To: design team
Subject: Kick-off, tracked casualty evacuation robot with stretcher trailer

Field medical units lose bearers while they carry wounded people over open ground. They have asked us for an unarmed, battery-driven, radio-controlled tracked robot that tows one lying casualty on a stretcher trailer. We plan for 100 sets a year. The units do their own repairs, with hand tools and whatever stock they can find.

What it has to do:

- Carry one casualty with kit, 120 kg, on a flat lying surface of at least 1,700 x 500 mm, no more than 450 mm above the ground.
- Drive at 6 km/h or more on firm ground, and cover 5 km of loose ground on one charge.
- Climb 15° of loose sand with the casualty aboard, and stand on 15° with the power off.
- Use 3 kW of drive power on 48 V, to suit the units' chargers.
- Pass a gap 1,000 mm wide. The coupled train may be 4.5 m long and weigh 250 kg without the casualty.
- Keep 100 mm of ground clearance.
- Give the operator a view from at least 1 m above the ground.
- Couple by a 50 mm ball to ISO 1103, so that either half can work with other equipment. The hitch must stand a pull of 1,600 N.
- Let the trailer swing 120° to either side on level ground, for turning in tight places.
- Stop by itself within 3 m if the radio link is lost, and have a stop control that a bystander can reach.
- Roll freely when it is towed with a flat battery.

It will work in dust, sand, mud and rain, in air of up to 40 °C, and will be hosed down. Drivers will bump into things with it.

Choice of processes and suppliers is open.

**Design reasoning**

I start with the masses. I allow 150 kg for the tractor and 40 kg for the trailer, so the loaded train is 310 kg. On 15° of sand, with a rolling resistance of 0.15, it needs 310 × 9.81 × (0.259 + 0.145) = 1,230 N. That figure sizes the drives. The hitch's 1,600 N sizes the tail.

**Where the weight sits, and how high the ball**

The trailer's axle could stand under the casualty, about 700 mm behind the bed's front. That would unload the ball, but 1,250 mm of bed would hang out behind. A 120 kg person who sits down there pulls the ball up with 120 × 1,250 / 1,600 = 94 kg, less the frame's share. I put the axle 490 mm from the rear end, 2,360 mm behind the ball, where the same person pulls up with 25 kg. In normal use about 50 kg then bears down on the ball.

A ball at 400 mm would pull on the tractor at a better height. But the drawbar would then lie below the deck, which is 415 mm high, and meet the tail soon after 90° of swing. With the ball at 529 mm the coupler's rim passes 91 mm above the deck, and the trailer swings about 135°, until its bed meets a track.

The price is a nose that lifts. With the tractor's centre about 440 mm ahead of the idler, and the ball 178 mm behind it, the nose rises on level ground at (150 × 0.44 − 50 × 0.178) × 9.81 / 0.529 = 1,060 N of pull, and sooner on a climb, where the height of the tractor's centre has still to be reckoned in. So I drive the front wheels, which puts motors and gearboxes forward, and I set the 24 kg battery amidships. A tilt sensor lets the control board cut the current when the nose rises.

Should that fail, a skid under the hitch meets the ground, takes the weight off the tracks and so ends their pull. Without it the hitch shelf would touch only at 67°. The skid's tip stands 363 mm behind the idler's axle and 110 mm above the ground, 43 mm lower than the axle. It touches at 18°, where 363 × sin 18° + 43 × cos 18° = 153 mm, the axle's height, so on firm ground it stays 17 mm clear on the way into a 15° slope.

**Tracks that a field unit can mend**

Steel links would give 37 pinned joints a side to wear in sand. I take a bought endless conveyor belt with three fabric plies, 170 × 10 mm, punched with windows, and rivet 37 cleats to it. Nine teeth on the drive wheel reach through the windows. Four of them share the rated pull of 720 N a side: 720 / (4 × 12 × 8.6) = 1.7 MPa on the belt.

Two road wheels a side sit on a rocking bogie, 328 mm apart, and a third wheel of the same size is the rear idler. Fixed axles would be simpler, but would lift a wheel on larger stones. Rubber buffers spring the bogie and end its swing at 6°, where the front tyre is still 11 mm from the drive teeth. The tracks touch the ground over 626 mm and stand 690 mm apart, so the robot steers easily by track speed.

Front drive makes the upper run carry the pull, so the idler feels twice that: 1,440 N at rated torque and 2,500 N, or 255 kg, at peak. When the nose lifts, 100 kg of weight stands on it as well, which makes √(255² + 100²) = 274 kg. The road wheels are rated for 150 kg, so the idler has a solid tyre and is rated for 300 kg. Its axle is 42CrMo4. The 20 mm journal sees 2,690 × 50 / 782 = 172 MPa. An M12 screw at the tail moves the idler over 40 mm, and an M10 bolt clamps it to the sill.

**Two drives in a 480 mm hull**

Motors in line with the drive wheels don't fit: two motors with brakes take 373 of the 474 mm between the side plates, which leaves 50 mm for each gearbox. So the motors lie lengthwise on worm gearboxes of 7.5:1, and a chain runs to each drive shaft over 14 and 32 teeth. A single worm on the drive shaft itself would save the chain, but its case would reach 84 mm above and 60 mm ahead of that shaft, through the sloping nose plate.

Each 1.5 kW motor gives 4.8 N m. A 2:1 chain would bring the wheel 4.8 × 15 × 0.85 = 61 N m, and 15° of sand takes up to 66. With 14 and 32 teeth the wheel gets 4.8 × 17.1 × 0.85 = 70 N m at 175 rpm. Nine pitches of 67.8 mm a turn make 6.4 km/h. The controllers are set to hold the peak at 120 N m, which puts 1.9 kN on a chain that breaks at about 18 kN. With 2.5 kN allowed on the drive wheel, 122 mm outside the outer bearing, the 30 mm shaft sees 305 N m and 115 MPa.

A 4 N m spring brake on each motor gives 69 N m at the wheel. A T-handle at the tail frees both brakes by cable.

**A tight hull from flat plate**

At 100 a year I avoid tooling. The welded frame is laser-cut and bent steel sheet, sawn tube and angle. Aluminium plates are screwed on over foam at deck and nose, and over sealant at the sides; steel washers set the foam to 2 mm. Only the cleats and guides, 7,400 and 14,800 a year, earn press tools, and the straps simple steel-rule dies. The head on the mast is printed in ASA.

The controllers bolt to the aluminium side plates, which cool them, and a fan keeps the closed hull's air moving. The hitch shelf is a 4 mm channel, 80 mm deep. The pull and the ball load bend it with 255 N m, about 18 MPa. The tail plate behind it is only 3 mm, so a rib stands behind each leg, from floor to deck. The same ribs carry the electrics panel, and back the legs of the skid, a 4 mm channel welded on below the shelf. The tractor's weight and the ball's, 200 kg on the skid's tip, bend its root with 461 N m, about 33 MPa.

**The bed**

A sheet-metal bed would be hard on the casualty, since the trailer has no springs. I use 21 belting straps, 40 × 8 mm, each held by two bolts and replaced singly. Thirteen sag by 41 mm under the body; eight are taut, under the feet and head. A strap with 200 N on it leans 13° at its ends and pulls with 100 / sin 13° = 445 N. Its plies hold about 8.3 kN beside the bolt hole.

The rails are 40 × 30 × 3 mm box. The casualty bends each with about 210 N m, or 78 MPa at a strap's nut hole, and about 95 MPa with the frame's own weight.

**Cables, assembly and service**

The battery feeds a 150 A fuse, the isolator, a contactor and both controllers through 16 mm² leads. The mast's loom runs inside its tubes, with a plug at the middle flange. No cable goes to the trailer.

The hull is welded with its nuts and painted. Then come shafts, gearboxes, chains and motors; side plates, bogies and tracks; electrics and battery; deck, nose, hitch and mast. With the rear deck off, the fuses are in reach. Once its plug and hold-down are off too, the battery slides back and lifts out by its handles.

**Check against the brief**

- Payload: the rails hold by these sums and yield at a little under 4 g. The straps' pull-out at their bolts is to be tested, and with it the payload.
- Lying surface: met in size and height, 1,920 × 620 mm plus the head rest, with the straps' tops at 363 mm. Whether it counts as flat with a sag of 41 mm is to be asked of the buyer; if not, all straps must be taut.
- Speed: met, 6.4 km/h.
- Range: 310 × 9.81 × 0.15 × 5,000 m is 0.63 kWh, about 0.9 kWh with losses, from a 2.4 kWh pack. To be tested.
- 15° of sand: missed on grip by the sum, and to be tested. At the heavier mass tallied below it takes 344 × 9.81 × 0.404 × 0.097 / 2 = 66 N m a side, and the drives are rated for 70 N m. That leaves little, so I allow short climbs only until the motors' heat on a long climb is tested. The tracks must also grip with 0.65 of the load on them, but loose dry sand, with a friction angle of about 30°, gives only 0.58. Either the trailer's wheels need a drive, or the buyer must be asked whether a gentler slope will do. The grip is to be tested. So is whether the skid drags at the foot of the slope, where the tracks sink in.
- Standing on 15°: the brakes hold 1,410 N against 344 × 9.81 × sin 15° = 870 N. Met, where the ground grips.
- Power: met, 2 × 1.5 kW at 48 V.
- Width and length: met, 860 mm and 4.0 m.
- Mass: estimated at 190 kg. A tally by assemblies comes nearer 224 kg, still inside 250. To be weighed.
- Ground clearance: met, 110 mm under the tail skid, 126 mm under the hull and 185 mm under the trailer's axle.
- View: met, the camera stands at 1,142 mm.
- Hitch: the 50 mm ball is met. The shelf as a whole sees little stress at 1,600 N, but the feet bolted to it bend beside their bolts, so the pull is to be tested.
- Swing: met, about 135°.
- Link loss: half a second to react and 2 m/s² of slowing make 1.7 m. To be tested. The bystander's stop is met: the button is on the back of the mast's head, 1,145 mm up and at most 440 mm in from the tracks' outer edges.
- Towing with a flat battery: the T-handle frees both brakes, but the worms and motors still turn along. How freely it rolls is to be tested. If they drag too much, the drive wheels need a clutch, which isn't in the model yet.
- Dust, hosing, bumps and 40 °C: to be tested. I expect the hull's air to run about 25 K warmer on sand. That makes 65 °C, and lithium iron phosphate cells usually must stop at 60 °C. How warm the battery gets has to be worked out before release; above its limit, the hull needs more cooling.
- Field repair: met for bolted parts and straps; cleats need a rivet tool. Open for a torn belt: its spare is punched to order, so the buyer must be asked to stock some.

Besides the grip on sand and the battery's heat, two weak spots remain, and their tests hold up the release. Rated torque against a stuck trailer can already lift the nose, so the tilt cut-back has to work. Should it fail, only the skid keeps the robot from rearing up onto the casualty; how hard it lands, and how far it sinks into sand, is to be tested. And an emergency stop without the trailer can lift the tail if the spring brakes close at once. So a delay relay on the control board keeps the contactor closed and the brakes off for a second, while the controllers slow the robot by 2 m/s²; rate and delay are to be tested downhill, within the 3 m.

design.py (build123d, millimetres) builds the pieces and their assembly, and ends with product, the parts list, where each made piece names the folder of its shop programs. Its other words: bodies: what moves as one, the first standing still; joins: how the copies of a body hold; joints: a tree, each at 0 in the pose drawn; stops: copies that meet at the end of a range; couples: gears, screws, belts and cables; rolls: how it runs on the floor; cables: drawn only; order: each copy with the way it comes from, and how far; show: about six seconds of the product at work; along: threaded on before the wire is fixed; bends: pressed aside as the other moves; carries: the load of its use; yearly: how many are made in a year; spec: the ratings, loads, sizes and flows of such a product; drives: what moves each axis; tools: tool points with their payload. Part 1 of 5:

FILE: design.py
"""Tracked casualty evacuation robot with its stretcher trailer. X points forward, Y to the left, Z up."""
import math
from collections import defaultdict
from contextlib import contextmanager
from functools import cache

from build123d import *


# ---------------------------------------------------------------- fasteners
CLEAR = {3: 3.4, 4: 4.5, 5: 5.5, 6: 6.6, 8: 9, 10: 11, 12: 13, 16: 17}
PITCH = {3: 0.5, 4: 0.7, 5: 0.8, 6: 1, 8: 1.25, 10: 1.5, 12: 1.75, 16: 2}
FLATS = {5: 8, 6: 10, 8: 13, 10: 16, 12: 18, 16: 24}
BUTTON_HEAD = {3: (5.7, 1.65, 2), 4: (7.6, 2.2, 2.5), 6: (10.5, 3.3, 4), 8: (14, 4.4, 5), 10: (17.5, 5.5, 6)}  # ISO 7380: across, high, key
CAP_HEAD = {4: (7, 3), 6: (10, 5), 8: (13, 6)}  # ISO 4762: across, key
HEX_HEAD = {6: 4, 8: 5.3, 10: 6.4, 12: 7.5}  # ISO 4017
PAN_HEAD = {4.2: (8, 3.5)}
LOCK_NUT = {5: (4.7, 6.2), 6: (5.2, 7), 8: (6.8, 9.2), 10: (8.4, 11.4), 12: (10.8, 14.4), 16: (14.8, 19.6)}  # ISO 7040
CLINCH = {4: (5.4, 7.9, 2)}  # hole, across, high
WELD_NUT = {6: (8, 11, 10, 8.5), 8: (10.5, 14, 14, 12.5)}  # closed end: hole, across, high, thread
RIVET_NUT = {6: (9, 13, 1.5, 14, 6.5)}  # hole, head across and high, body, thread
NYLON_T = 0.8
WASHER_T = {4: 0.8, 5: 1, 6: 1.6, 8: 1.6, 10: 2, 12: 2.5, 16: 3}
WIDE_WASHER_T = {6: 1.6, 8: 1.5, 10: 2.5, 12: 3}
KEY_W, KEY_H, KEY_SUNK, KEY_RISE = 8, 7, 4, 3.3  # DIN 6885 A, for shafts of 22 to 30
SHORT_KEY, LONG_KEY = 25, 40
LEAD_IN, EDGE_BREAK = 1, 0.3

# ---------------------------------------------------------------- hull
HULL_W, TAIL_X, BROW_X, DECK_Z, INSIDE_Z = 480, -600, 260, 415, 128
PLATE_T, FRONT_T = 3, 4
NOSE_L, NOSE_ANGLE, CHIN_L, CHIN_ANGLE, CHIN_GAP = 265, 30, 110, 15, 4
SIDE_END_X, DECK_END_X, DECK_SEAM_X, SEAM = 306, 258, -228, 1
HATCH_X, HATCH_Y = (-166, 20), -86
HATCH_SCREW, ISOLATOR_AT = (-10, -108), (-95, -166)
PORT_AT, PORT_D, PORT_CAP_D, PORT_CAP_T, PORT_PCD = (-508, -121), 34, 64, 2, 48
PORT_GASKET_T, PORT_GASKET_FITTED = 1.5, 1.2
REAR_DECK_SCREWS = [(x, s * y) for s in (1, -1) for x, y in ((-563, 138), (-485, 214), (-320, 214), (-240, 138))]
FRONT_DECK_SCREWS = [(x, s * y) for s in (1, -1) for x, y in ((-216, 72), (-216, 214), (184, 214), (236, 94))] + [(-17, 214), (43, -214), (43, -79)]
NOSE_SCREWS = [(down, s * y) for s in (1, -1) for down, y in ((33, 94), (33, 219), (235, 74), (235, 219))]
CHIN_SCREWS = [(30, 0), (56, 205), (56, -205), (86, 98), (86, -98)]
RAIL_SCREWS = [(x, DECK_Z - 32) for x in (-523, -256, 11)]
CHEEK_SCREW, TAIL_SCREW_Z = (282, 363), 339

FLOOR_T, BELLY_ANGLE, PAN_R = 2, 20, 3
GASKET_T, GASKET_FITTED, GASKET_STOP_D, GASKET_HOLE = 3, WASHER_T[10], 20, 19.2  # a steel washer in the foam takes each screw's force
FRAME_T, TAIL_T, CHEEK_T, RAIL_LEG, RIB_LEG = 3, 3, 4, 40, 30
FRAME_END_X, REAR_BAR_W, DECK_FRAME_X, NOSE_FRAME_L = 255.5, 50, -252, 260.7
DECK_WINDOWS = [(-198, -28, -70, 180), (148, 215, -180, 180), (24, 106, 70, 180), (24, 106, -180, -98)]
NOSE_WINDOW = (55, 210, -208, 208)
SILL, SILL_WALL, SILL_R = 50, 2.5, 4
LUG, LUG_T, LUG_HOLE = 40, 4, 26
BEAM, BEAM_WALL, BEAM_L, BEAM_OFFSET, BEAM_MITRE = 20, 2, 438, 58, 45
FRAME_Y = HULL_W / 2 - PLATE_T
FRAME_Z = DECK_Z - PLATE_T - GASKET_FITTED
OPENING_Y, CHEEK_Y = FRAME_Y - RAIL_LEG, FRAME_Y - CHEEK_T
INSIDE_X, FLOOR_Z = TAIL_X + TAIL_T, INSIDE_Z - FLOOR_T
SILL_Y, SILL_TOP, SILL_END_X = FRAME_Y - SILL / 2, INSIDE_Z + SILL, FRAME_END_X - PLATE_T
NOSE = Pos(BROW_X, 0, DECK_Z) * Rot(0, NOSE_ANGLE, 0)  # x runs down the outer face, z points out
CHIN = Pos((NOSE * Pos(NOSE_L, 0, 0)).position) * Rot(0, 90 + CHIN_ANGLE, 0)

# ---------------------------------------------------------------- tracks and running gear
TRACK_Y, BELT_W, BELT_T, CROWN_R, SAG_R, WINDOW_W, BRIDGE_L = 345, 170, 10, 230, 2000, 16, 28
CLEATS, CLEAT_W, CLEAT_H, CLEAT_T, CLEAT_R, CLEAT_ARC, CLEAT_TAPER, CLEAT_END_H = 37, 22, 8, 1.5, 3, 40, 4, 4.5
RIVET_D, RIVET_HOLE, RIVET_HEAD, GUIDE_ANGLE, RIVET_SPREAD = 4.8, 5, 9.5, 15.5, 2  # a pair at each end of a cleat
RIVET_ANGLES = [end * GUIDE_ANGLE + s * RIVET_SPREAD for end in (1, -1) for s in (1, -1)]
GUIDE_W, GUIDE_T, GUIDE_R, GUIDE_TOE, GUIDE_HEEL, HORN_L, HORN_BEND, HORN_R = 18, 2, 3, 17, 23, 32, 128, 5
GUIDE_HOLE, GUIDE_HOLE_SPAN = 5.2, 2 * (CROWN_R - (BELT_T + GUIDE_T) / 2) * math.tan(math.radians(RIVET_SPREAD))
ROAD_WHEEL = dict(d=270, width=90, bead=165, rim=58, lip=6, hub=100, shoulder=26)  # 90/65-6.5
IDLER_WHEEL = dict(ROAD_WHEEL, solid=True)  # it bears twice the track's pull
TRAILER_WHEEL = dict(d=400, width=100, bead=202, rim=62, lip=13, hub=76, shoulder=44, grooves=6)  # 4.00-8
WHEEL_BORE, WHEEL_SEAT, WHEEL_BEARING_W = 20, 47, 14  # bearings 6204
JOURNAL_D, COLLAR_D, END_PLAY, AXLE_TAP = 19.97, 28, 0.2, 26
AXLE_Z = ROAD_WHEEL["d"] / 2 + BELT_T + CLEAT_H
PIVOT_X, BOGIE_SPAN, IDLER_X = -10, 328, -472  # the front tyre stays 10 clear of the drive teeth, however far the bogie rocks
DISC_D, TIE_H, TIE_T = 172, 64, 4
HUB_Y = TRACK_Y - ROAD_WHEEL["hub"] / 2
AXLE_END_Y = HUB_Y + ROAD_WHEEL["hub"] + END_PLAY
ARM_Y, ARM_T, ARM_H, ARM_BOSS_D, BOGIE_SWING = 268, 10, 60, 76, 6
CROSS_D, CROSS_WALL, CROSS_HOLE, PLUG_WELD_D, PLUG_WELDS = 35, 2.5, 35.2, 10, (12, 48)
PIVOT_D, PIVOT_Y, PIVOT_TAP, PIVOT_SPIGOT_L = 29.95, 258, 28, 60
PIVOT_HUB_D, PIVOT_HUB_L, PIVOT_PLAY = 45, 116, 1  # the end play takes up the scatter of the sawn and welded pipe
BUSH_BORE, BUSH_D, BUSH_L, BUSH_FLANGE, BUSH_T, BUSH_PRESS = 30, 34, 26, 42, 2, 0.08
PIVOT_L = PIVOT_HUB_L + 2 * BUSH_T + PIVOT_PLAY
BUFFER_D, BUFFER_H, BUFFER_STUD, BUFFER_OFFSET, BUFFER_Y, BUFFER_PRELOAD = 40, 40, 20, 140, 276, 1  # 120 N/mm: they spring each bogie with 40 N m a degree
STRIKER, STRIKER_T = 42, 4
STOP_LEG, STOP_T, STOP_L, STOP_SCREW_SPAN, STOP_SCREW_Z = 50, 6, 56, 21, 198
STOP_POST_T, STOP_POST_H, STOP_POST_MIDDLE = 4, 56, 28.5
STOP_Z = AXLE_Z + ARM_H / 2 + STRIKER_T + BUFFER_H - BUFFER_PRELOAD
STOP_XS = [PIVOT_X + end * BUFFER_OFFSET for end in (1, -1)]
SILL_SCREWS = [(x, SILL_TOP + LUG_HOLE) for x in (-545, -330, 215)]
STOP_SCREWS = [(x + s * STOP_SCREW_SPAN / 2, STOP_SCREW_Z) for x in STOP_XS for s in (1, -1)]
TAIL_SCREW = (INSIDE_X + LUG_HOLE, TAIL_SCREW_Z)
SIDE_SCREWS = [*RAIL_SCREWS, CHEEK_SCREW, TAIL_SCREW, *SILL_SCREWS]
TAKE_UP, IDLER_COLLAR_D, IDLER_FILLET, CLAMP_X = (-25, 15), 32, 1, 32  # 50 mm of belt can be taken up, 2 percent
SLOT_ENDS, SLOT_W = (TAKE_UP[0] - IDLER_COLLAR_D / 2, TAKE_UP[1] + CLAMP_X + 10 / 2), IDLER_COLLAR_D + 1
SLOT_X, SLOT_L = IDLER_X + sum(SLOT_ENDS) / 2, SLOT_ENDS[1] - SLOT_ENDS[0]
COVER_H, COVER_T, COVER_LAP = 52, 8, 8
BLOCK, BLOCK_X, BLOCK_CHAMFER, BLOCK_TAP, SEAM_GROOVE = 43.5, (-85, 48), 2, 56, (12, 2)  # it passes the narrowest bore of EN 10219, 44, and its seam
BLOCK_Y = FRAME_Y - SILL_WALL
BLOCK_TAIL = Pos(BLOCK_X[0], 0, SILL_Y - BLOCK_Y) * Rot(0, -90, 0)
PILOT_D, PILOT_L, IDLER_THREAD_L, IDLER_RELIEF, IDLER_FLATS = 26, 18, 19, (13, 5), (27, 22, 40)  # flats: across, from, to
TENSION_CAP_T, TENSION_CAP_SCREW = 6, 40
SPRING_D, SPRING_BORE, SPRING_T, SPRING_FITTED = 25, 12.2, 0.9, 1.1  # DIN 2093 B 25, 1.6 high when free: 850 N

# ---------------------------------------------------------------- track drives
DRIVE_X, DRIVE_Z, DRIVE_TEETH, DRIVE_R = 392, 237, 9, 97
TOOTH_T, TOOTH_W, TOOTH_R, SAND_HOLE, SAND_HOLE_PCD = 12, 36, 2.5, 30, 134
ROOT_R, TIP_R = DRIVE_R - BELT_T / 2, DRIVE_R + BELT_T / 2 - 0.5  # the belt's bridges lie on the roots, and the teeth fill its windows up to its outer skin
DRUM_D, DRUM_WALL, DRUM_L, RING_D, RING_T = 88.9, 3, 47, 154, 3  # the rings run outside the track's horns
HUB_D, HUB_NECK, HUB_FLANGE_D, HUB_FLANGE_T, HUB_SPIGOT, HUB_PCD, HUB_SCREWS = 46, 28, 78, 12, 42, 61, 6
HUB_L = HUB_NECK + HUB_FLANGE_T + TOOTH_T
SHAFT_D, SHAFT_END_D, SHAFT_FIT, SHAFT_START_Y = 30, 25, 0.02, 64
SHOULDER_Y = TRACK_Y + TOOTH_T / 2 - HUB_L
UNIT_D, UNIT_PCD, UNIT_FLANGE_T, UNIT_H, UNIT_BOSS_D, UNIT_MIDDLE = 125, 100, 10, 23, 74, 10  # piloted flange bearing UCFC206
UNIT_SPIGOT, UNIT_SPIGOT_L, SHAFT_HOLE, RECESS_D = 80, 8, 80.3, 80.06
UNIT_SEAT, UNIT_RING_D, UNIT_RING_L, UNIT_RING_SHORT, UNIT_OUTER_W = 62, 39.7, 38.1, 15.9, 19
GRUB_Z = UNIT_MIDDLE - UNIT_RING_SHORT + UNIT_RING_L - 5
SEAL_D, SEAL_W, HOUSING_T, HOUSING_BORE, HOUSING_RECESS, SHIELD_T = 47, 7, 15, 38, 4.5, 2
SEAL_PRESS, SEAL_LAND, SEAL_RAMP = 0.25, 30, (0.7, 2.5)  # the shaft is hardened and ground under the lips, and leads them on by a ramp
CHAIN_PITCH, CHAIN_LINKS, ROLLER_D, CHAIN_H, CHAIN_Y = 12.7, 52, 8.51, 11.8, 134  # ISO 606 08B-1
SPROCKET_T = 7.2
SMALL_SPROCKET = dict(teeth=14, tip=62.2, bore=SHAFT_END_D, hub=42, length=28, screws=[0])
LARGE_SPROCKET = dict(teeth=32, tip=134.9, bore=SHAFT_D, hub=80, length=30, screws=[0, 180])
KEY_Y, KEY_SLIDE = CHAIN_Y + 8, 33  # the sprocket is slid over its key, which lies in a closed keyway
DIMPLE_Y, DIMPLE_D, DIMPLE_DEPTH = CHAIN_Y + LARGE_SPROCKET["length"] / 2, 6.2, 2.5  # the second set screw stands in it
WALL_Y, WALL_T, WALL_TOP, WALL_MOUTH, WALL_END, CHAIN_TAKE_UP = 108, 4, 300, 38, 52, 6
JACK_BAR, JACK_GAP, JACK_Z = (8, 20), 11, 302
BRACE_X, BRACE_Z, BRACE_FOOT = 266, 325, 110
GEAR_RATIO, GEAR_CENTRES, GEAR_CASE, GEAR_W, GEAR_HUB_L, GEAR_PCD, GEAR_FLANGE_X = 7.5, 50, 120, 86, 92, 90, -80  # worm gearbox size 050
GEAR_Y, GEAR_TAP, BRAKE_TAP, STUB_COLLAR_D = WALL_Y - GEAR_W / 2, 16, 13, 32
MOTOR_SIDE, MOTOR_L, MOTOR_FLANGE_T, MOTOR_PCD, MOTOR_SPIGOT, MOTOR_SHAFT, MOTOR_SHAFT_L = 110, 150, 12, 130, 95, 19, 40  # frame 110
BRAKE_D, BRAKE_L, BRAKE_PCD, BRAKE_DISC_T, BRAKE_PLATE_T, BRAKE_BORE, BRAKE_HUB, BRAKE_SLEEVE = 87, 36.3, 72, 6, 5, 14, 24, 8
RELEASE_Z, RELEASE_L, RELEASE_SWING, RELEASE_PIN, RELEASE_PULL, RELEASE_BODY_L, RELEASE_AT = 26, 100, 10, 6, 18, 55, (195, 375)

# ---------------------------------------------------------------- electrics
BATTERY, BATTERY_X, BATTERY_PLUG_Z = (200, 310, 210), -177, 110  # amidships, where it holds the nose down against the trailer's pull
BATTERY_HANDLE, BATTERY_HANDLE_Y, BATTERY_PINS = (140, 16, 42), 100, {"charge": -34, "plus": -12, "minus": 12, "data": 34}
CHOCK_LEG, CHOCK_L, HOLD_DOWN_L, HOLD_DOWN_Y, SPACER_D, LEDGE_W = 25, 100, 368, 172, 20, 12
LIP_Z = CHOCK_LEG - PLATE_T
LEDGE_H, HOLD_DOWN_X = LIP_Z - GASKET_FITTED, BATTERY_X - (BATTERY[0] + BEAM) / 2 - 1
CONTROLLER, CONTROLLER_AT, CONTROLLER_STUDS, FOOT_T = (150, 96, 46), (-430, 243), (130, 82), 4
STUD_L, STUD_FLANGE, CLINCH_STUD_L = 12, 6.5, 18
FAN, FAN_H, FAN_SCREWS, FAN_BORE, FAN_HUB, FAN_X, FAN_GAP, FAN_BRACKET_T = 120, 38, 105, 116, 54, PIVOT_X + 40, 48, 1.5
PANEL, PANEL_T, PANEL_X, PANEL_Z, PANEL_SCREWS, RIB_Y = (340, 240), 6, INSIDE_X + RIB_LEG, (INSIDE_Z + FRAME_Z - FRAME_T) / 2, (150, 220), 91.5  # it faces the open rear bay
BOARD, BOARD_T, BOARD_HOLES, BOARD_AT, STANDOFF_D, STANDOFF_L = (120, 84), 1.6, (110, 74), (100, 45), 4.2, 12
ON_PANEL = {  # place on the panel, turn, screw spacing
    "Converter 24 V": ((-70, -72), 0, 78), "Converter 12 V": ((25, -72), 0, 78), "Contactor": ((-85, 20), 0, 68),
    "Precharge resistor": ((-85, -25), 0, 60), "Main fuse": ((-150, 0), 90, 104), "Minus bar": ((30, -20), 0, 96), "Tilt sensor": ((128, -60), 0, 48),
    "Precharge relay": ((-10, 60), 0, 46), "Auxiliary fuse": ((-15, 92), 0, 52), "Charging socket": ((PORT_AT[1], 90), 0, 54)}
CONVERTER_POSTS = [(-22, 18), (-22, -18), (22, 0)]  # plus in, minus in, output plug
PANEL_UNITS = {  # case, terminal posts
    "Converter 24 V": ((66, 60, 32), CONVERTER_POSTS), "Converter 12 V": ((66, 60, 24), CONVERTER_POSTS), "Contactor": ((54, 54, 58), [(-14, 0), (14, 0)]),
    "Precharge resistor": ((48, 16, 16), [(-16, 0), (16, 0)]), "Main fuse": ((90, 32, 28), [(-30, 0), (30, 0)]), "Minus bar": ((84, 22, 18), [(x, 0) for x in (-30, -10, 10, 30)]),
    "Tilt sensor": ((36, 26, 14), [(0, 0)]), "Precharge relay": ((32, 28, 30), [(10, -7), (-10, -7), (0, 8)]), "Auxiliary fuse": ((40, 18, 22), [(-14, 0), (14, 0)]),
    "Charging socket": ((40, 36, 68), [(0, 0)])}
BOARD_PLUGS = {"supply": (-48, 18), "stop": (-26, 33), "contactor": (-4, 33), "right brake": (16, 33), "left brake": (36, 33), "precharge": (50, 12),
               "tilt": (-36, -34), "mast": (-14, -34), "right drive": (10, -34), "left drive": (34, -34), "battery": (51, -22), "fan": (52, -13), "release": (-42, 33)}
CONTROLLER_POSTS, POST_H = [(-60, 16), (-60, -16), (60, -18), (60, 0), (60, 18)], 8  # plus, minus, phases
ISOLATOR_H, ISOLATOR_POSTS = 42, 28
STOP_BUTTON_AT, SWITCH_D, SWITCH_HOLE, SWITCH_NUT_H = (-10, 60), 22, 22.3, 6  # on the back of the mast's head, in reach from both sides
GLAND_D, GLAND_HOLE, LOOM_D, LOOM_HOLE = 20, 20.3, 9, 34
BREATHER_AT, BREATHER_D, SOCKET_BACK, SOCKET_NECK, MAST_PLUG_L = (0, 370), 12, 16, 20, 48
POWER_D, PHASE_D, LEAD_D, WIRE_D = 8, 6, 4, 2.5  # 16 mm2, 10 mm2, sheathed leads, 1.5 mm2
CLIP_T, CLIP_W, CLIP_REACH, RAIL_CLIP_Y, RAIL_CLIP_XS = 1.6, 12, 17, 203, (-450, -300)

# ---------------------------------------------------------------- mast and head
MAST_X, LOWER_D, UPPER_D, MAST_WALL = 65, 60, 50, 2
JOINT_Z, HEAD_Z = DECK_Z + 240, DECK_Z + 670
MAST_SEAMS, MAST_SEAM_W, MAST_SEAM_DEPTH = (89, 159), 2, 0.4
FLANGE_T, FLANGE_R, FLANGE_PCD, FLANGE_SCREWS = 6, 60, 82, 6
GUSSET_H, GUSSET_R, GUSSET_T, GUSSET_TOE = 55, 54, 4, 4
TOP_FLANGE, TOP_PCD = 88, 70
HEAD_X, HEAD_W, HEAD_H, HEAD_R, FACE_L = (-55, 45), 120, 95, 3, 35
HEAD_WALL, HEAD_ROOF, HEAD_END_T, HEAD_LIP, FACE_WALL, ARM_SEAT_T, ARM_SEAT_Z = 9, 6, 4, 2, 6, 19, 54
FACE_SCREWS = [(y, z) for y in (-49, 49) for z in (14, 81)]
BOSS_D, PILOT_HOLE, PILOT_DEPTH = 18, 3.3, 12
CAMERA_AT, CAMERA_SCREWS, BEZEL, BEZEL_DEPTH, LENS_D = (-11, 57), (42, 28), (54, 40), 1, 18
TRAY_SCREW_X, TRAY_SCREW_Z = (-40, 32), 37
TRAY_X, TRAY_Z, TRAY_T, RADIO_Y, RADIO_SCREWS, TRAY_HOLE, ROOF_HOLE = (-49, 42), (23, 46), 1.5, 30, 36, 14, 6
ARM_X, HEAD_ARM_L, HEAD_ARM_W, HEAD_ARM_T, HEAD_ARM_Z, HAUNCH = 18, 176, 60, 20, 92, (38, 20, 45)  # haunch: deep, flat, long
ARM_SCREWS = [(x, z) for x in (-11.5, 11.5) for z in (-10, -31)]
ARM_BORE = 10  # an SMA plug passes, 9.2 across its corners
NUT_SLOT, NUT_SLOT_Y, ARM_SCREW_DEPTH = (10.5, 7.5, 34), 14, 28
HEAT_RING_D, HEAT_RING_WALL = 45, 5
PUCK, PUCK_AT, PUCK_LEAD = (50, 36, 13), (32, 14), (-28, 14)
CAMERA_T, CAMERA_L, RADIO_TAP, TRANSMITTER, RECEIVER = 7, 24, 6, (62, 30, 20), (48, 28, 14)
AERIAL_Y, AERIAL_FOOT, AERIAL_SCREWS = 204, 48, 37
ROD_D, ROD_H = 33, 175
WHISKER_L, WHISKER_SPREAD, WHISKER_TURN, WHISKER_NECK, GROUND_DISC_D, GROUND_DISC_Z = 250, 40, 29, 24, 140, 72
WHISKER_BOW, BARREL_D, BARREL_FLUTES = 7, 46, 12

# ---------------------------------------------------------------- hitch
BALL_X, BALL_Z, BALL_D, BALL_NECK, BALL_SHANK = -650, 529, 50, 28, 30  # ISO 1103
HITCH_T, HITCH_R, HITCH_L = 4, 4, 92
SHELF_Z, SHELF_L, SHELF_W, SHELF_H = 405, 112, 184, 80
SKID_Z, SKID_L, SKID_H, SKID_TOE = 110, 235, 120, 30  # it meets the ground when the nose has risen 18 degrees
SADDLE_Z, SADDLE_W, SADDLE_H = 481, 90, 44
ANGLE_H, ANGLE_FOOT, HITCH_BOLT_X, HITCH_BOLT_Z, HITCH_BOLT_Y = 68, 40, 29, 455, 69

# ---------------------------------------------------------------- trailer, from the front of its bed and the top of its rails
HITCH_YAW, YAW_RANGE, TILT_RANGE = -16, 135, 20  # the drawbar swings over the deck until the bed's front meets a track
BED_L, BED_W, BED_BEHIND, BED_BELOW = 1950, 620, 900, 174
TUBE, TUBE_WALL, TUBE_R, CAP_T, VENT_D = 30, 2, 4, 2, 4
RAIL_W, RAIL_WALL = 40, 3
SLEEVES = {6: (10, 1.5), 12: (18, 2.5)}  # welded sleeves keep bolts from crushing the tubes: across, wall
SLEEVE_HOLE = {bolt: d + 0.2 for bolt, (d, _) in SLEEVES.items()}
RAIL_Y, LEG_Y = (BED_W - RAIL_W) / 2, (BED_W - TUBE) / 2
RISE_ANGLE, RISE_L, BAR, BAR_TOP = 26, 390, 40, 192
CROSS_TUBE_X = (-5, -905)
PAN_T, PAN_FROM, PAN_L = 1, 22, 390
DRAWBAR_W, DRAWBAR_L, KNEE = 60, 365, 55
STRAPS, SAGGING_STRAPS, STRAP_ENDS = 17, 13, (-42, -1922)
HEAD_STRAPS, HEAD_STRAP_X, HEAD_STRAP_PITCH = 4, 79, 93  # up the risers
STRAP_W, STRAP_T, STRAP_SQUEEZE = 40, 8, 1
STRAP_KNEE_Y, STRAP_KNEE_R, STRAP_DIP, STRAP_BELLY_R = 268, 40, 13, 800  # how a strap hangs under the casualty
GRIP, GRIP_WALL, GRIP_X, GRIP_SPAN, GRIP_Z, GRIP_CORNER, GRIP_MITRE = 20, 2, -557, 470, 120, 65, 22.5
TRAILER_AXLE_X, STUB_SPIGOT_L, STUB_COLLAR_L = -1460, 60, 22
TRAILER_AXLE_Z = TRAILER_WHEEL["d"] / 2 - (BALL_Z - BED_BELOW)
KNUCKLE_X, LEG_L = TUBE / 2 * math.tan(math.radians(RISE_ANGLE / 2)), -TRAILER_AXLE_Z - 1.5 * TUBE
GUARD_W, GUARD_T, GUARD_CORNERS = 116, 1.5, [(210, -28), (210, 8), (68, 61)]
COUPLER_L, COUPLER_T, COUPLER_SKIRT_Z, COUPLER_RIM, COUPLER_BOLT_X = 268, 3, -23, 7, (-228, -124)
COUPLER_STEP, SEAT_R, NECK_W, NECK_TOP, NECK_R = (-102, -88), 6, 55, 22, 16  # the seat on the drawbar steps in to the neck
SPINE, SPINE_X, TOP_PAD, TOP_PAD_X, TOP_HOLE_X = (32, 29, 5), (-112, 0), (40, 3), (-258, -150), -229  # pressed up: wide, high, edge radius
HANDLE_W, HANDLE_PIN, HANDLE_LIFT, HANDLE_SLOT = 22, (-60, 9), 35, (-92, -32)
JAW_PIN, LATCH_PIN, FINGER_XS = (-28, 3), (-68, 58), (-160, -138, -116)
DRAWBAR_Z = BAR_TOP - BAR / 2
BALL = Pos(BALL_X, 0, BALL_Z) * Rot(0, 0, HITCH_YAW)
BED = BALL * Pos(-BED_BEHIND, 0, -BED_BELOW)

ON_BASE = (Align.CENTER, Align.CENTER, Align.MIN)
UNDER = (Align.CENTER, Align.CENTER, Align.MAX)
CUT = Mode.SUBTRACT
FLIP = Rot(180, 0, 0)


# ================================================================ layout and sketches
def grid(dx, dy, at=(0, 0)):
    return [(at[0] + i * dx / 2, at[1] + j * dy / 2) for i in (1, -1) for j in (1, -1)]


def circle_of(pcd, count, start=0, at=(0, 0)):
    turns = [math.radians(start + k * 360 / count) for k in range(count)]
    return [(at[0] + pcd / 2 * math.cos(a), at[1] + pcd / 2 * math.sin(a)) for a in turns]


def side_view(face, down, deep=0):
    """x and z of a point that lies so far down the nose or chin, and so deep behind it."""
    point = (face * Pos(down, 0, -deep)).position
    return point.X, point.Z


def belly(deep):
    """The two knuckles of the floor pan, so deep inside its outer face."""
    x, z = side_view(CHIN, CHIN_L + CHIN_GAP, FRONT_T)
    slope, turn = math.radians(BELLY_ANGLE), math.radians(90 - CHIN_ANGLE - BELLY_ANGLE)
    return [(x - (z - FLOOR_Z) / math.tan(slope) - deep * math.tan(slope / 2), FLOOR_Z + deep),
            side_view(CHIN, CHIN_L + CHIN_GAP - deep * math.tan(turn / 2), FRONT_T + deep)]


def outline(points, r=0):
    with BuildSketch() as sketch:
        with BuildLine():
            Polyline(*points, close=True)
        make_face()
        if r:
            fillet(sketch.vertices(), r)
    return sketch.sketch


def panel(x0, x1, y0, y1, r=0):
    return outline([(x0, y0), (x1, y0), (x1, y1), (x0, y1)], r)


def holes(d, places):
    with BuildSketch() as sketch:
        with Locations(*places):
            Circle(d / 2)
    return sketch.sketch


def folded(line, t, r):
    """The section of a sheet, t thick, that is bent along this middle line with the inside radius r."""
    with BuildSketch() as sketch:
        with BuildLine():
            FilletPolyline(*line, radius=r + t / 2)
        trace(line_width=t)
    return sketch.sketch


def mirrored(half):
    return [*half, *[(-x, y) for x, y in half[::-1]]]


def channel(width, t, back, edge):
    """The middle line of a channel, from the heights of its back's outer face and of its edges."""
    return mirrored([((width - t) / 2, edge), ((width - t) / 2, back + math.copysign(t / 2, edge - back))])


def box_section(w, h, wall, r=TUBE_R):
    with BuildSketch() as sketch:
        RectangleRounded(w, h, r)
        RectangleRounded(w - 2 * wall, h - 2 * wall, r - wall, mode=CUT)
    return sketch.sketch


def angle_section(leg, t):
    return outline([(0, 0), (leg, 0), (leg, t), (t, t), (t, leg), (0, leg)])


def keyed_bore(d, width=KEY_W, rise=KEY_RISE):
    with BuildSketch() as sketch:
        Circle(d / 2)
        Rectangle(d / 2 + rise, width, align=(Align.MIN, Align.CENTER))
    return sketch.sketch


def stepped(steps, start=0):
    """Radius and height along a turned piece of these diameters and lengths, with a lead-in at both ends."""
    points, z = [], start
    for d, length in steps:
        points += [(d / 2, z), (d / 2, z + length)]
        z += length
    first, last = points[0][0], points[-1][0]
    return [(first - LEAD_IN, start), (first, start + LEAD_IN), *points[1:-1], (last, z - LEAD_IN), (last - LEAD_IN, z)]


def half_section(profile):
    return Plane.XZ * outline([(0, profile[0][1]), *profile, (0, profile[-1][1])])


def tapped(d, depth):
    """A blind tapped hole from z = 0 downward, drilled three pitches deeper than its thread."""
    core, floor = (d - PITCH[d]) / 2, -depth - 3 * PITCH[d]
    with BuildPart() as hole:
        revolve(outline([(0, 0), (0, floor - 0.6 * core), (core, floor), (core, -depth), (d / 2, -depth), (d / 2, 0)]).rotate(Axis.X, 90), Axis.Z)
    return hole.part


def square_tube(size, wall, length, mitres=(0, 0), drilled=(), width=None):
    """A tube along x from 0, its ends leaning forward with z by the mitres; drilled: place, diameter and depth of each hole."""
    a, b = (size * math.tan(math.radians(m)) for m in mitres)
    with BuildPart() as tube:
        extrude(Plane.YZ.offset(-size) * box_section(width or size, size, wall), length + 2 * size)
        extrude(Plane.XZ * outline([(-a, -size), (length - b, -size), (length + b, size), (a, size)]), size, both=True, mode=Mode.INTERSECT)
        for end, mitre in zip((0, -1), mitres):
            if not mitre:  # a square end is deburred
                chamfer(tube.faces().sort_by(Axis.X)[end].outer_wire().edges(), EDGE_BREAK)
        for place, d, depth in drilled:
            with Locations(place):
                Cylinder(d / 2, depth, align=UNDER, mode=CUT)
    return tube.part


def rims(part):
    """The outer edges of both faces of a plate; where a hand meets them, they are broken before painting."""
    return [edge for end in (0, -1) for edge in part.faces().sort_by(Axis.Z)[end].outer_wire().edges()]


def cut_edges(part, t, lowest):
    """The edges of a bent strip along both its sides, and across its ends that lie lowest on this axis."""
    return [edge for axis, end in ((Axis.Y, 0), (Axis.Y, -1), (lowest, 0)) for edge in part.edges().group_by(axis)[end] if abs(edge.length - t) > 0.001]


def round_tube(d, wall, length):
    with BuildPart() as tube:
        Cylinder(d / 2, length, align=ON_BASE)
        Hole(d / 2 - wall)
    return tube.part


@cache
def track_path():
    """The middle line of a belt: over the idler, sagging onto the rear road wheel, round the drive wheel and under the road wheels."""
    r = (ROAD_WHEEL["d"] + BELT_T) / 2
    rounds = [(IDLER_X, AXLE_Z, r), (PIVOT_X - BOGIE_SPAN / 2, AXLE_Z + r + SAG_R, -SAG_R), (DRIVE_X, DRIVE_Z, DRIVE_R), (PIVOT_X + BOGIE_SPAN / 2, AXLE_Z, r)]
    runs = []
    for (x0, z0, r0), (x1, z1, r1) in zip(rounds, rounds[1:] + rounds[:1]):
        turn = math.atan2(z1 - z0, x1 - x0) + math.acos((r0 - r1) / math.hypot(x1 - x0, z1 - z0))
        out = Vector(math.cos(turn), 0, math.sin(turn))
        runs.append((Vector(x0, 0, z0) + out * r0, Vector(x1, 0, z1) + out * r1))
    return Wire([edge for (a, b), (c, _) in zip(runs, runs[1:] + runs[:1]) for edge in (Edge.make_line(a, b), Edge.make_tangent_arc(b, b - a, c))])


@cache
def on_track(pitches):
    """The place so many cleats along the belt: x along it, z out of the loop."""
    share = pitches / CLEATS % 1
    along = track_path().tangent_at(share)
    return Plane(track_path().position_at(share), x_dir=along, z_dir=along.cross(Vector(0, 1, 0))).location


def on_crown(angle, above=0):
    return Pos(0, 0, -CROWN_R) * Rot(angle, 0, 0) * Pos(0, 0, CROWN_R + above)


def guide_line():
    """The middle line of a track guide: its foot along y on the belt, and its horn leaning back over the foot."""
    heel = Vector(-GUIDE_HEEL, GUIDE_T / 2)
    tip = heel + Vector(-HORN_L, 0).rotate(Axis.Z, -HORN_BEND)
    return [(GUIDE_TOE, heel.Y), (heel.X, heel.Y), (tip.X, tip.Y)]


def strap_path():
    """The middle line of a sagging strap: flat on each rail, over a knee, and through a round belly."""
    dip = math.radians(STRAP_DIP)
    land = STRAP_KNEE_Y + STRAP_KNEE_R * math.tan(dip / 2)
    slope = (land - (STRAP_KNEE_R + STRAP_BELLY_R) * math.sin(dip)) / math.cos(dip)
    with BuildLine() as path:
        edge = Line((-BED_W / 2, STRAP_T / 2), (-land, STRAP_T / 2))
        for r, turn, run in ((STRAP_KNEE_R, -STRAP_DIP, slope), (STRAP_BELLY_R, 2 * STRAP_DIP, slope), (STRAP_KNEE_R, -STRAP_DIP, BED_W / 2 - land)):
            arc = JernArc(edge @ 1, edge % 1, r, turn)
            edge = Line(arc @ 1, arc @ 1 + (arc % 1) * run)
    return path.wire()


def pitch_radius(teeth):
    return CHAIN_PITCH / 2 / math.sin(math.pi / teeth)


def chain_layout():
    """The centre distance that closes the chain, and its pins, clockwise from the top of the small sprocket."""
    n1, n2 = SMALL_SPROCKET["teeth"], LARGE_SPROCKET["teeth"]
    r1, r2, lean = pitch_radius(n1), pitch_radius(n2), 0
    for _ in range(12):
        wrap = n2 * (0.5 - lean / math.pi)
        run = (CHAIN_LINKS - wrap - n1 * (0.5 + lean / math.pi)) / 2
        lean = math.atan((r1 - r2) / (run * CHAIN_PITCH))
    centres, tilt, pins = run * CHAIN_PITCH / math.cos(lean), math.degrees(lean), []
    for k in range(CHAIN_LINKS):
        if k < run:
            pins.append(Vector(k * CHAIN_PITCH, r1).rotate(Axis.Z, -tilt))
        elif k < run + wrap:
            pins.append(Vector(centres, 0) + Vector(0, r2).rotate(Axis.Z, -tilt - (k - run) * 360 / n2))
        elif k < 2 * run + wrap:
            pins.append(Vector((2 * run + wrap - k) * CHAIN_PITCH, -r1).rotate(Axis.Z, tilt))
        else:
            pins.append(Vector(0, -r1).rotate(Axis.Z, tilt - (k - 2 * run - wrap) * 360 / n1))
    return centres, pins


CHAIN_CENTRES, CHAIN_PINS = chain_layout()
GEAR_X = DRIVE_X - CHAIN_CENTRES
FRONT_PIN, REAR_PIN = max(CHAIN_PINS, key=lambda p: p.X), min(CHAIN_PINS, key=lambda p: p.X)
DRIVE_TURN = math.degrees(math.atan2(FRONT_PIN.Y, FRONT_PIN.X - CHAIN_CENTRES)) + 360 / LARGE_SPROCKET["teeth"]
GEAR_TURN = math.degrees(math.atan2(REAR_PIN.Y, REAR_PIN.X))
FIRST_WINDOW = CLEATS * track_path().param_at_point((Pos(DRIVE_X, 0, DRIVE_Z) * Rot(0, -DRIVE_TURN, 0) * Pos(DRIVE_R, 0, 0)).position)
CLEAT_PLACES = [on_track(FIRST_WINDOW + k + 0.5) for k in range(CLEATS)]
UNIT_BOLTS, UNIT_HOLES = circle_of(UNIT_PCD, 4, 45), circle_of(UNIT_PCD, 4, 45, (DRIVE_X, DRIVE_Z))
GEAR_BOLTS = [circle_of(GEAR_PCD, 8)[k] for k in (0, 3, 5)]  # one between the chain's runs, two behind the chain
GEAR_HOLES = [(GEAR_X + x, DRIVE_Z + z) for x, z in GEAR_BOLTS]
MAST_SCREWS = circle_of(FLANGE_PCD, FLANGE_SCREWS, at=(MAST_X, 0))
DECK_NUTS = [*REAR_DECK_SCREWS, *FRONT_DECK_SCREWS, *MAST_SCREWS, HATCH_SCREW]
DECK_STOPS = [*DECK_NUTS, *circle_of(60, 3, 90, ISOLATOR_AT)]
REAR_BAR_NUTS = [(x, y) for x, y in DECK_NUTS if abs(y) < OPENING_Y and x < DECK_FRAME_X]
DECK_FRAME_NUTS = [(x, y) for x, y in DECK_NUTS if abs(y) < OPENING_Y and x > DECK_FRAME_X]
RAIL_NUTS = {s: [(x, y) for x, y in DECK_NUTS if s * y > OPENING_Y] for s in (1, -1)}
TENSION_NUTS = [(s * y, z) for s in (1, -1) for y, z in ((SILL_Y, AXLE_Z + TENSION_CAP_SCREW), (SILL_Y - TENSION_CAP_SCREW, AXLE_Z))]
STOP_POST_NUTS = circle_of(STOP_SCREW_SPAN, 2, 90, (STOP_SCREW_Z - SILL_TOP, STOP_POST_MIDDLE))
SIDE_STUDS = grid(*CONTROLLER_STUDS, CONTROLLER_AT)
RIB_NUTS = [(RIB_Y - PANEL_SCREWS[0] / 2, s * PANEL_SCREWS[1] / 2) for s in (1, -1)]
PORT_SCREWS = circle_of(PORT_PCD, 3, 10, PORT_AT)
PANEL_TAPS = [p for at, turn, span in ON_PANEL.values() for p in circle_of(span, 2, turn, at)]
PLUG_WELD_ZS = [s * (PIVOT_Y - from_end) for s in (1, -1) for from_end in PLUG_WELDS]
STRAP_XS = [STRAP_ENDS[0] + k * (STRAP_ENDS[1] - STRAP_ENDS[0]) / (STRAPS - 1) for k in range(STRAPS)]
HEAD_STRAP_XS = [HEAD_STRAP_X + k * HEAD_STRAP_PITCH for k in range(HEAD_STRAPS)]
STRAP_BOLTS = circle_of(2 * RAIL_Y, 2, 90)
GRIP_BOLT_X = [GRIP_X + s * GRIP_SPAN / 2 for s in (1, -1)]
STUB_SEAT = CHAIN_Y - SPROCKET_T / 2 - GEAR_Y

PAN_LINE = [(TAIL_X, FLOOR_Z + FLOOR_T / 2), *belly(FLOOR_T / 2), side_view(CHIN, CHIN_GAP + GASKET_FITTED, FRONT_T + FLOOR_T / 2)]
SHELF_LINE = channel(SHELF_W, HITCH_T, 0, -SHELF_H)
SADDLE_LINE = channel(SADDLE_W, HITCH_T, 0, -SADDLE_H)
SKID_LINE = channel(SHELF_W, HITCH_T, 0, SKID_H)
ANGLE_LINE = [(ANGLE_FOOT, HITCH_T / 2), (HITCH_T / 2, HITCH_T / 2), (HITCH_T / 2, ANGLE_H)]
TRAY_LINE = channel(HEAD_W - 2 * HEAD_WALL, TRAY_T, *TRAY_Z)
FAN_LINE = channel(FAN + 10, FAN_BRACKET_T, 0, -FAN_GAP)
GUARD_LINE = mirrored(GUARD_CORNERS)

PIVOT_PIN = stepped([(CROSS_D - 2 * CROSS_WALL - 0.2, PIVOT_SPIGOT_L), (PIVOT_D, PIVOT_L)], -PIVOT_SPIGOT_L)
ROAD_AXLE = stepped([(WHEEL_BORE - 0.2, ARM_T), (COLLAR_D, HUB_Y - ARM_Y - ARM_T), (JOURNAL_D, AXLE_END_Y - HUB_Y)])
IDLER_AXLE = stepped([(16, IDLER_THREAD_L), IDLER_RELIEF, (PILOT_D - 0.04, PILOT_L - 1), (IDLER_COLLAR_D, HUB_Y - BLOCK_Y), (JOURNAL_D, AXLE_END_Y - HUB_Y)], -IDLER_THREAD_L - 4 - PILOT_L)
TRAILER_STUB = stepped([(TUBE - 2 * TUBE_WALL - 0.2, STUB_SPIGOT_L), (TUBE, STUB_COLLAR_L), (JOURNAL_D, TRAILER_WHEEL["hub"] + END_PLAY)], -STUB_SPIGOT_L)
DRIVE_SHAFT = stepped([(SHAFT_D - SHAFT_FIT, SHOULDER_Y - SHAFT_START_Y), (SHAFT_END_D - SHAFT_FIT, HUB_L - 0.5)], SHAFT_START_Y - SHOULDER_Y)
DRIVE_SHAFT[2:3] = [(DRIVE_SHAFT[2][0], -SEAL_RAMP[1]), (DRIVE_SHAFT[2][0] - SEAL_RAMP[0], 0)]
GEAR_SHAFT = stepped([(SHAFT_END_D - SHAFT_FIT, GEAR_HUB_L - 0.5), (STUB_COLLAR_D, STUB_SEAT - GEAR_HUB_L / 2), (SHAFT_END_D - SHAFT_FIT, SMALL_SPROCKET["length"] + 3)], 0.5 - GEAR_HUB_L / 2)
DRIVE_HUB = stepped([(HUB_D, HUB_NECK), (HUB_FLANGE_D, HUB_FLANGE_T), (HUB_SPIGOT - 0.3, TOOTH_T)])
PIVOT_HUB = stepped([(PIVOT_HUB_D, PIVOT_HUB_L)])
SEAL_HOUSING = stepped([(UNIT_D, HOUSING_T)])
DRIVE_KEYWAYS = [(KEY_Y - SHOULDER_Y, LONG_KEY, SHAFT_D), (HUB_L / 2, LONG_KEY, SHAFT_END_D)]  # middle, length, shaft
GEAR_KEYWAYS = [(10, LONG_KEY, SHAFT_END_D), (STUB_SEAT + 14.5, SHORT_KEY, SHAFT_END_D)]


def key_seat(middle, d):
    return Plane((d / 2 - KEY_SUNK, 0, middle), x_dir=(0, 0, 1), z_dir=(1, 0, 0))


# ================================================================ hull frame, welded
def make_floor_pan():
    with BuildPart() as pan:
        extrude(Plane.XZ * folded(PAN_LINE, FLOOR_T, PAN_R), FRAME_Y, both=True)
        chamfer(cut_edges(pan, FLOOR_T, Axis.X), EDGE_BREAK)
        extrude(Plane(CHIN) * holes(WELD_NUT[8][0], CHIN_SCREWS), -2 * FRONT_T, mode=CUT)
    return pan.part


def make_tail_plate():
    with BuildPart() as plate:
        with BuildSketch():
            add(panel(-HULL_W / 2, HULL_W / 2, SILL_TOP, FRAME_Z))
            add(panel(SILL - FRAME_Y, FRAME_Y - SILL, INSIDE_Z, SILL_TOP))
            add(holes(WELD_NUT[6][0], TENSION_NUTS), mode=CUT)
            add(holes(SWITCH_HOLE, [RELEASE_AT]), mode=CUT)
            add(holes(BREATHER_D + 0.3, [BREATHER_AT]), mode=CUT)
        extrude(amount=TAIL_T)
        chamfer(rims(plate), EDGE_BREAK)
    return plate.part


def make_tail_rib():
    """It backs a leg of the hitch shelf from floor to deck, and carries the electrics panel"""
    with BuildPart() as rib:
        extrude(angle_section(RIB_LEG, FRAME_T), PANEL_Z - INSIDE_Z, both=True)
        extrude(Plane.YZ * holes(WELD_NUT[6][0], RIB_NUTS), FRAME_T, mode=CUT)
    return rib.part


def make_sill():
    with BuildPart() as sill:
        extrude(Plane.YZ.offset(TAIL_X) * box_section(SILL, SILL, SILL_WALL, SILL_R), SILL_END_X - TAIL_X)
        extrude(holes(CROSS_HOLE, [(PIVOT_X, 0)]), SILL, both=True, mode=CUT)
        with BuildSketch():  # the idler's slot, in the outer wall only
            with Locations((SLOT_X, 0)):
                SlotOverall(SLOT_L, SLOT_W)
        extrude(amount=SILL, mode=CUT)
    return sill.part


def make_sill_cap():
    with BuildPart() as cap:
        with BuildSketch():
            RectangleRounded(SILL, SILL, SILL_R)
        extrude(amount=PLATE_T)
    return cap.part


def bow_section(x0, top):
    """The inside of the hull's bow from x0 forward, up to a height or the nose's gasket."""
    face = FRONT_T + GASKET_FITTED
    knuckles = belly(FLOOR_T)
    with BuildSketch() as bow:
        add(outline([(x0, INSIDE_Z), *knuckles, side_view(CHIN, CHIN_GAP + GASKET_FITTED, FRONT_T + FLOOR_T), side_view(NOSE, NOSE_FRAME_L - 3, face), side_view(NOSE, 0, face), (x0, side_view(NOSE, 0, face)[1])]))
        fillet([v for v in bow.vertices() if any(math.dist((v.X, v.Y), k) < 0.01 for k in knuckles)], PAN_R + 2)
        add(panel(x0, 2 * DRIVE_X, 0, top), mode=Mode.INTERSECT)
    return bow.sketch


def make_cheek():
    with BuildPart() as cheek:
        with BuildSketch():
            add(bow_section(FRAME_END_X, FRAME_Z))
            add(holes(SHAFT_HOLE, [(DRIVE_X, DRIVE_Z)]), mode=CUT)
            add(holes(CLEAR[10], UNIT_HOLES), mode=CUT)
            add(holes(WELD_NUT[8][0], [CHEEK_SCREW]), mode=CUT)
        extrude(amount=CHEEK_T)
    return cheek.part


def make_drive_wall():
    with BuildPart() as wall:
        with BuildSketch():
            add(bow_section(GEAR_X - WALL_END, WALL_TOP))
            add(outline([(BRACE_X + x, z) for x, z in mirrored([(BRACE_FOOT / 2, WALL_TOP), (BEAM, BRACE_Z)])]))
            add(panel(DRIVE_X + WALL_END, 2 * DRIVE_X, DRIVE_Z - WALL_END, DECK_Z), mode=CUT)
            add(outline([side_view(NOSE, down, deep) for down, deep in ((0, 0), (0, 12), (NOSE_L, 12), (NOSE_L, 0))]), mode=CUT)
            add(holes(SHAFT_HOLE, [(DRIVE_X, DRIVE_Z)]), mode=CUT)
            add(holes(CLEAR[10], UNIT_HOLES), mode=CUT)
            with Locations(*GEAR_HOLES):  # the gearbox slides back to tighten the chain
                SlotCenterToCenter(2 * CHAIN_TAKE_UP, CLEAR[8], mode=CUT)
            with Locations((GEAR_X + CHAIN_TAKE_UP - GEAR_CASE / 2, DRIVE_Z)):
                SlotCenterToCenter(GEAR_CASE, WALL_MOUTH, mode=CUT)
        extrude(amount=WALL_T)
    return wall.part


def make_drive_brace():
    return square_tube(BEAM, BEAM_WALL, 2 * CHEEK_Y, drilled=[vent(CHEEK_Y, BEAM)])


def make_jack_bar():
    """Its two screws push the gearboxes back against the pull of their chains"""
    with BuildPart() as bar:
        Box(2 * WALL_Y, JACK_BAR[1], JACK_BAR[0], align=ON_BASE)
        extrude(holes(8, circle_of(2 * GEAR_Y, 2)), JACK_BAR[0], mode=CUT)
    return bar.part


def top_rail(s):
    """An angle with its heel on the x axis. The right rail's deck leg lies along z, the left rail's along y."""
    deck = [(x, FRAME_Y - abs(y)) for x, y in RAIL_NUTS[s]], WELD_NUT[6][0]
    side = [(x, FRAME_Z - z) for x, z in RAIL_SCREWS], WELD_NUT[8][0]
    with BuildPart() as rail:
        extrude(Plane.YZ.offset(INSIDE_X) * angle_section(RAIL_LEG, FRAME_T), FRAME_END_X - INSIDE_X)
        for leg, (places, d) in zip((Plane.XY, Plane.XZ), (deck, side)[::s]):
            extrude(leg * holes(d, places), FRAME_T, both=True, mode=CUT)
    return rail.part


def make_left_top_rail():
    return top_rail(1)


def make_right_top_rail():
    return top_rail(-1)

def make_rear_bar():
    with BuildPart() as bar:
        with BuildSketch():
            add(panel(INSIDE_X, INSIDE_X + REAR_BAR_W, -OPENING_Y, OPENING_Y))
            add(holes(WELD_NUT[6][0], REAR_BAR_NUTS), mode=CUT)
        extrude(amount=FRAME_T)
    return bar.part


def make_deck_frame():
    with BuildPart() as frame:
        with BuildSketch():
            add(panel(DECK_FRAME_X, FRAME_END_X, -OPENING_Y, OPENING_Y))
            for window in DECK_WINDOWS:
                add(panel(*window, 10), mode=CUT)
            add(holes(WELD_NUT[6][0], DECK_FRAME_NUTS), mode=CUT)
            add(holes(GLAND_HOLE, [(MAST_X, 0)]), mode=CUT)
            add(holes(SWITCH_HOLE, [ISOLATOR_AT]), mode=CUT)
        extrude(amount=FRAME_T)
    return frame.part


def make_mast_beam():
    return square_tube(BEAM, BEAM_WALL, BEAM_L, (-BEAM_MITRE, BEAM_MITRE))


def nose_ring(d, half_width):
    with BuildSketch() as ring:
        add(panel(0, NOSE_FRAME_L, -half_width, half_width))
        add(panel(*NOSE_WINDOW, 10), mode=CUT)
        add(holes(d, NOSE_SCREWS), mode=CUT)
    return ring.sketch


def make_nose_frame():
    with BuildPart() as frame:
        extrude(nose_ring(WELD_NUT[8][0], CHEEK_Y), FRAME_T)
    return frame.part


def make_lug():
    with BuildPart() as lug:
        with BuildSketch() as blank:
            Rectangle(LUG, LUG, align=(Align.CENTER, Align.MIN))
            fillet(blank.vertices().group_by(Axis.Y)[-1], 8)
            add(holes(WELD_NUT[8][0], [(0, LUG_HOLE)]), mode=CUT)
        extrude(amount=LUG_T)
    return lug.part


def make_stop_post():
    with BuildPart() as post:
        extrude(Plane.YZ * angle_section(STOP_LEG, STOP_POST_T), STOP_POST_H)
        extrude(holes(WELD_NUT[8][0], STOP_POST_NUTS), STOP_POST_T, mode=CUT)
    return post.part


def make_battery_chock():
    with BuildPart() as chock:
        extrude(Plane.YZ * angle_section(CHOCK_LEG, PLATE_T), CHOCK_L / 2, both=True)
    return chock.part


# ================================================================ hull plates, screwed on
def make_side_plate():
    top = DECK_Z - PLATE_T
    drop = FRONT_T / math.cos(math.radians(NOSE_ANGLE))
    slope = math.tan(math.radians(NOSE_ANGLE))
    with BuildPart() as plate:
        with BuildSketch():
            add(outline([(INSIDE_X, FLOOR_Z), (SIDE_END_X, FLOOR_Z), (SIDE_END_X, DECK_Z - drop - (SIDE_END_X - BROW_X) * slope), (BROW_X - (drop - PLATE_T) / slope, top), (INSIDE_X, top)]))
            add(holes(CLEAR[8], SIDE_SCREWS + STOP_SCREWS), mode=CUT)
            add(holes(5, SIDE_STUDS), mode=CUT)
            add(holes(CROSS_D + 9, [(PIVOT_X, AXLE_Z)]), mode=CUT)  # clears the cross pipe's weld
            with Locations((SLOT_X, AXLE_Z)):
                SlotOverall(SLOT_L + 2, SLOT_W + 2, mode=CUT)
        extrude(amount=PLATE_T)
        chamfer(rims(plate), EDGE_BREAK)
    return plate.part


def make_rear_deck():
    with BuildPart() as deck:
        with BuildSketch():
            add(panel(TAIL_X, DECK_SEAM_X - SEAM / 2, -HULL_W / 2, HULL_W / 2, 2))
            add(holes(CLEAR[6], REAR_DECK_SCREWS), mode=CUT)
            add(holes(PORT_D, [PORT_AT]), mode=CUT)  # over the battery's charging socket
            add(holes(CLINCH[4][0], PORT_SCREWS), mode=CUT)
        extrude(amount=PLATE_T)
        chamfer(rims(deck), EDGE_BREAK)
    return deck.part


def make_front_deck():
    with BuildPart() as deck:
        with BuildSketch():
            add(panel(DECK_SEAM_X + SEAM / 2, DECK_END_X - SEAM / 2, -HULL_W / 2, HULL_W / 2, 2))
            add(panel(*HATCH_X, -HULL_W, HATCH_Y, 3), mode=CUT)
            add(holes(CLEAR[6], FRONT_DECK_SCREWS + MAST_SCREWS), mode=CUT)
            add(holes(LOOM_HOLE, [(MAST_X, 0)]), mode=CUT)
        extrude(amount=PLATE_T)
        chamfer(rims(deck), EDGE_BREAK)
    return deck.part


def make_switch_hatch():
    with BuildPart() as hatch:
        with BuildSketch():
            add(panel(HATCH_X[0] + SEAM, HATCH_X[1] - SEAM, -HULL_W / 2, HATCH_Y - SEAM, 2))
            add(holes(CLEAR[6], [HATCH_SCREW]), mode=CUT)
            add(holes(SWITCH_HOLE + 0.7, [ISOLATOR_AT]), mode=CUT)
        extrude(amount=PLATE_T)
        chamfer(rims(hatch), EDGE_BREAK)
    return hatch.part


def port_disc():
    with BuildSketch() as disc:
        Circle(PORT_CAP_D / 2)
        add(holes(CLEAR[4], [(x - PORT_AT[0], y - PORT_AT[1]) for x, y in PORT_SCREWS]), mode=CUT)
    return disc.sketch


def make_port_cap():
    with BuildPart() as cap:
        extrude(port_disc(), PORT_CAP_T)
    return cap.part


def make_port_gasket():
    with BuildPart() as gasket:
        extrude(port_disc(), PORT_GASKET_T)
        Hole(PORT_D / 2)
    return gasket.part


def make_nose_plate():
    with BuildPart() as plate:
        with BuildSketch():
            add(panel(0, NOSE_L, -HULL_W / 2, HULL_W / 2, 2))
            add(holes(CLEAR[8], NOSE_SCREWS), mode=CUT)
        extrude(amount=FRONT_T)
        chamfer(rims(plate), EDGE_BREAK)
    return plate.part


def make_chin_plate():
    with BuildPart() as plate:
        with BuildSketch():
            add(panel(CHIN_GAP + SEAM / 2, CHIN_L, -HULL_W / 2, HULL_W / 2, 2))
            add(holes(CLEAR[8], CHIN_SCREWS), mode=CUT)
        extrude(amount=FRONT_T)
        chamfer(rims(plate), EDGE_BREAK)
    return plate.part


def make_deck_gasket():
    with BuildPart() as gasket:
        with BuildSketch():
            add(panel(TAIL_X, FRAME_END_X - 2, 0.5 - FRAME_Y, FRAME_Y - 0.5))
            for window in [*DECK_WINDOWS, (INSIDE_X + REAR_BAR_W, DECK_FRAME_X, -OPENING_Y, OPENING_Y)]:
                add(panel(*window, 10), mode=CUT)
            add(holes(GASKET_HOLE, DECK_STOPS), mode=CUT)
            add(holes(LOOM_HOLE, [(MAST_X, 0)]), mode=CUT)
            add(holes(SWITCH_D + 2, [ISOLATOR_AT]), mode=CUT)
        extrude(amount=GASKET_T)
    return gasket.part


def make_nose_gasket():
    with BuildPart() as gasket:
        extrude(nose_ring(GASKET_HOLE, FRAME_Y - 0.5), GASKET_T)
    return gasket.part


# ================================================================ hitch
def make_hitch_shelf():
    with BuildPart() as shelf:
        extrude(Plane.YZ.offset(TAIL_X - BALL_X) * folded(SHELF_LINE, HITCH_T, HITCH_R), SHELF_L, dir=(-1, 0, 0))
        extrude(holes(CLEAR[10], grid(2 * HITCH_BOLT_X, 2 * HITCH_BOLT_Y)), -HITCH_T, mode=CUT)
    return shelf.part


def make_tail_skid():
    """It keeps the robot from rearing up: once it bears the weight, the tracks lose their pull"""
    with BuildPart() as skid:
        extrude(Plane.YZ * folded(SKID_LINE, HITCH_T, HITCH_R), SKID_L, dir=(-1, 0, 0))
        extrude(Plane.XZ * outline([(0, SKID_H), (-SKID_L, SKID_TOE), (-2 * SKID_L, SKID_TOE), (-2 * SKID_L, 2 * SKID_H), (0, 2 * SKID_H)]), SHELF_W, both=True, mode=CUT)
    return skid.part


def make_hitch_angle():
    with BuildPart() as angle:
        extrude(Plane.YZ * folded(ANGLE_LINE, HITCH_T, HITCH_R), HITCH_L / 2, both=True)
        for leg, across in ((Plane.XY, HITCH_BOLT_Y - SADDLE_W / 2), (Plane.XZ, HITCH_BOLT_Z - SHELF_Z)):
            extrude(leg * holes(CLEAR[10], [(HITCH_BOLT_X, across), (-HITCH_BOLT_X, across)]), HITCH_T, both=True, mode=CUT)
    return angle.part


def make_hitch_saddle():
    with BuildPart() as saddle:
        extrude(Plane.YZ * folded(SADDLE_LINE, HITCH_T, HITCH_R), HITCH_L / 2, both=True)
        extrude(Plane.XZ * holes(CLEAR[10], [(s * HITCH_BOLT_X, HITCH_BOLT_Z - SADDLE_Z) for s in (1, -1)]), SADDLE_W, both=True, mode=CUT)
        Hole(CLEAR[16] / 2)
    return saddle.part
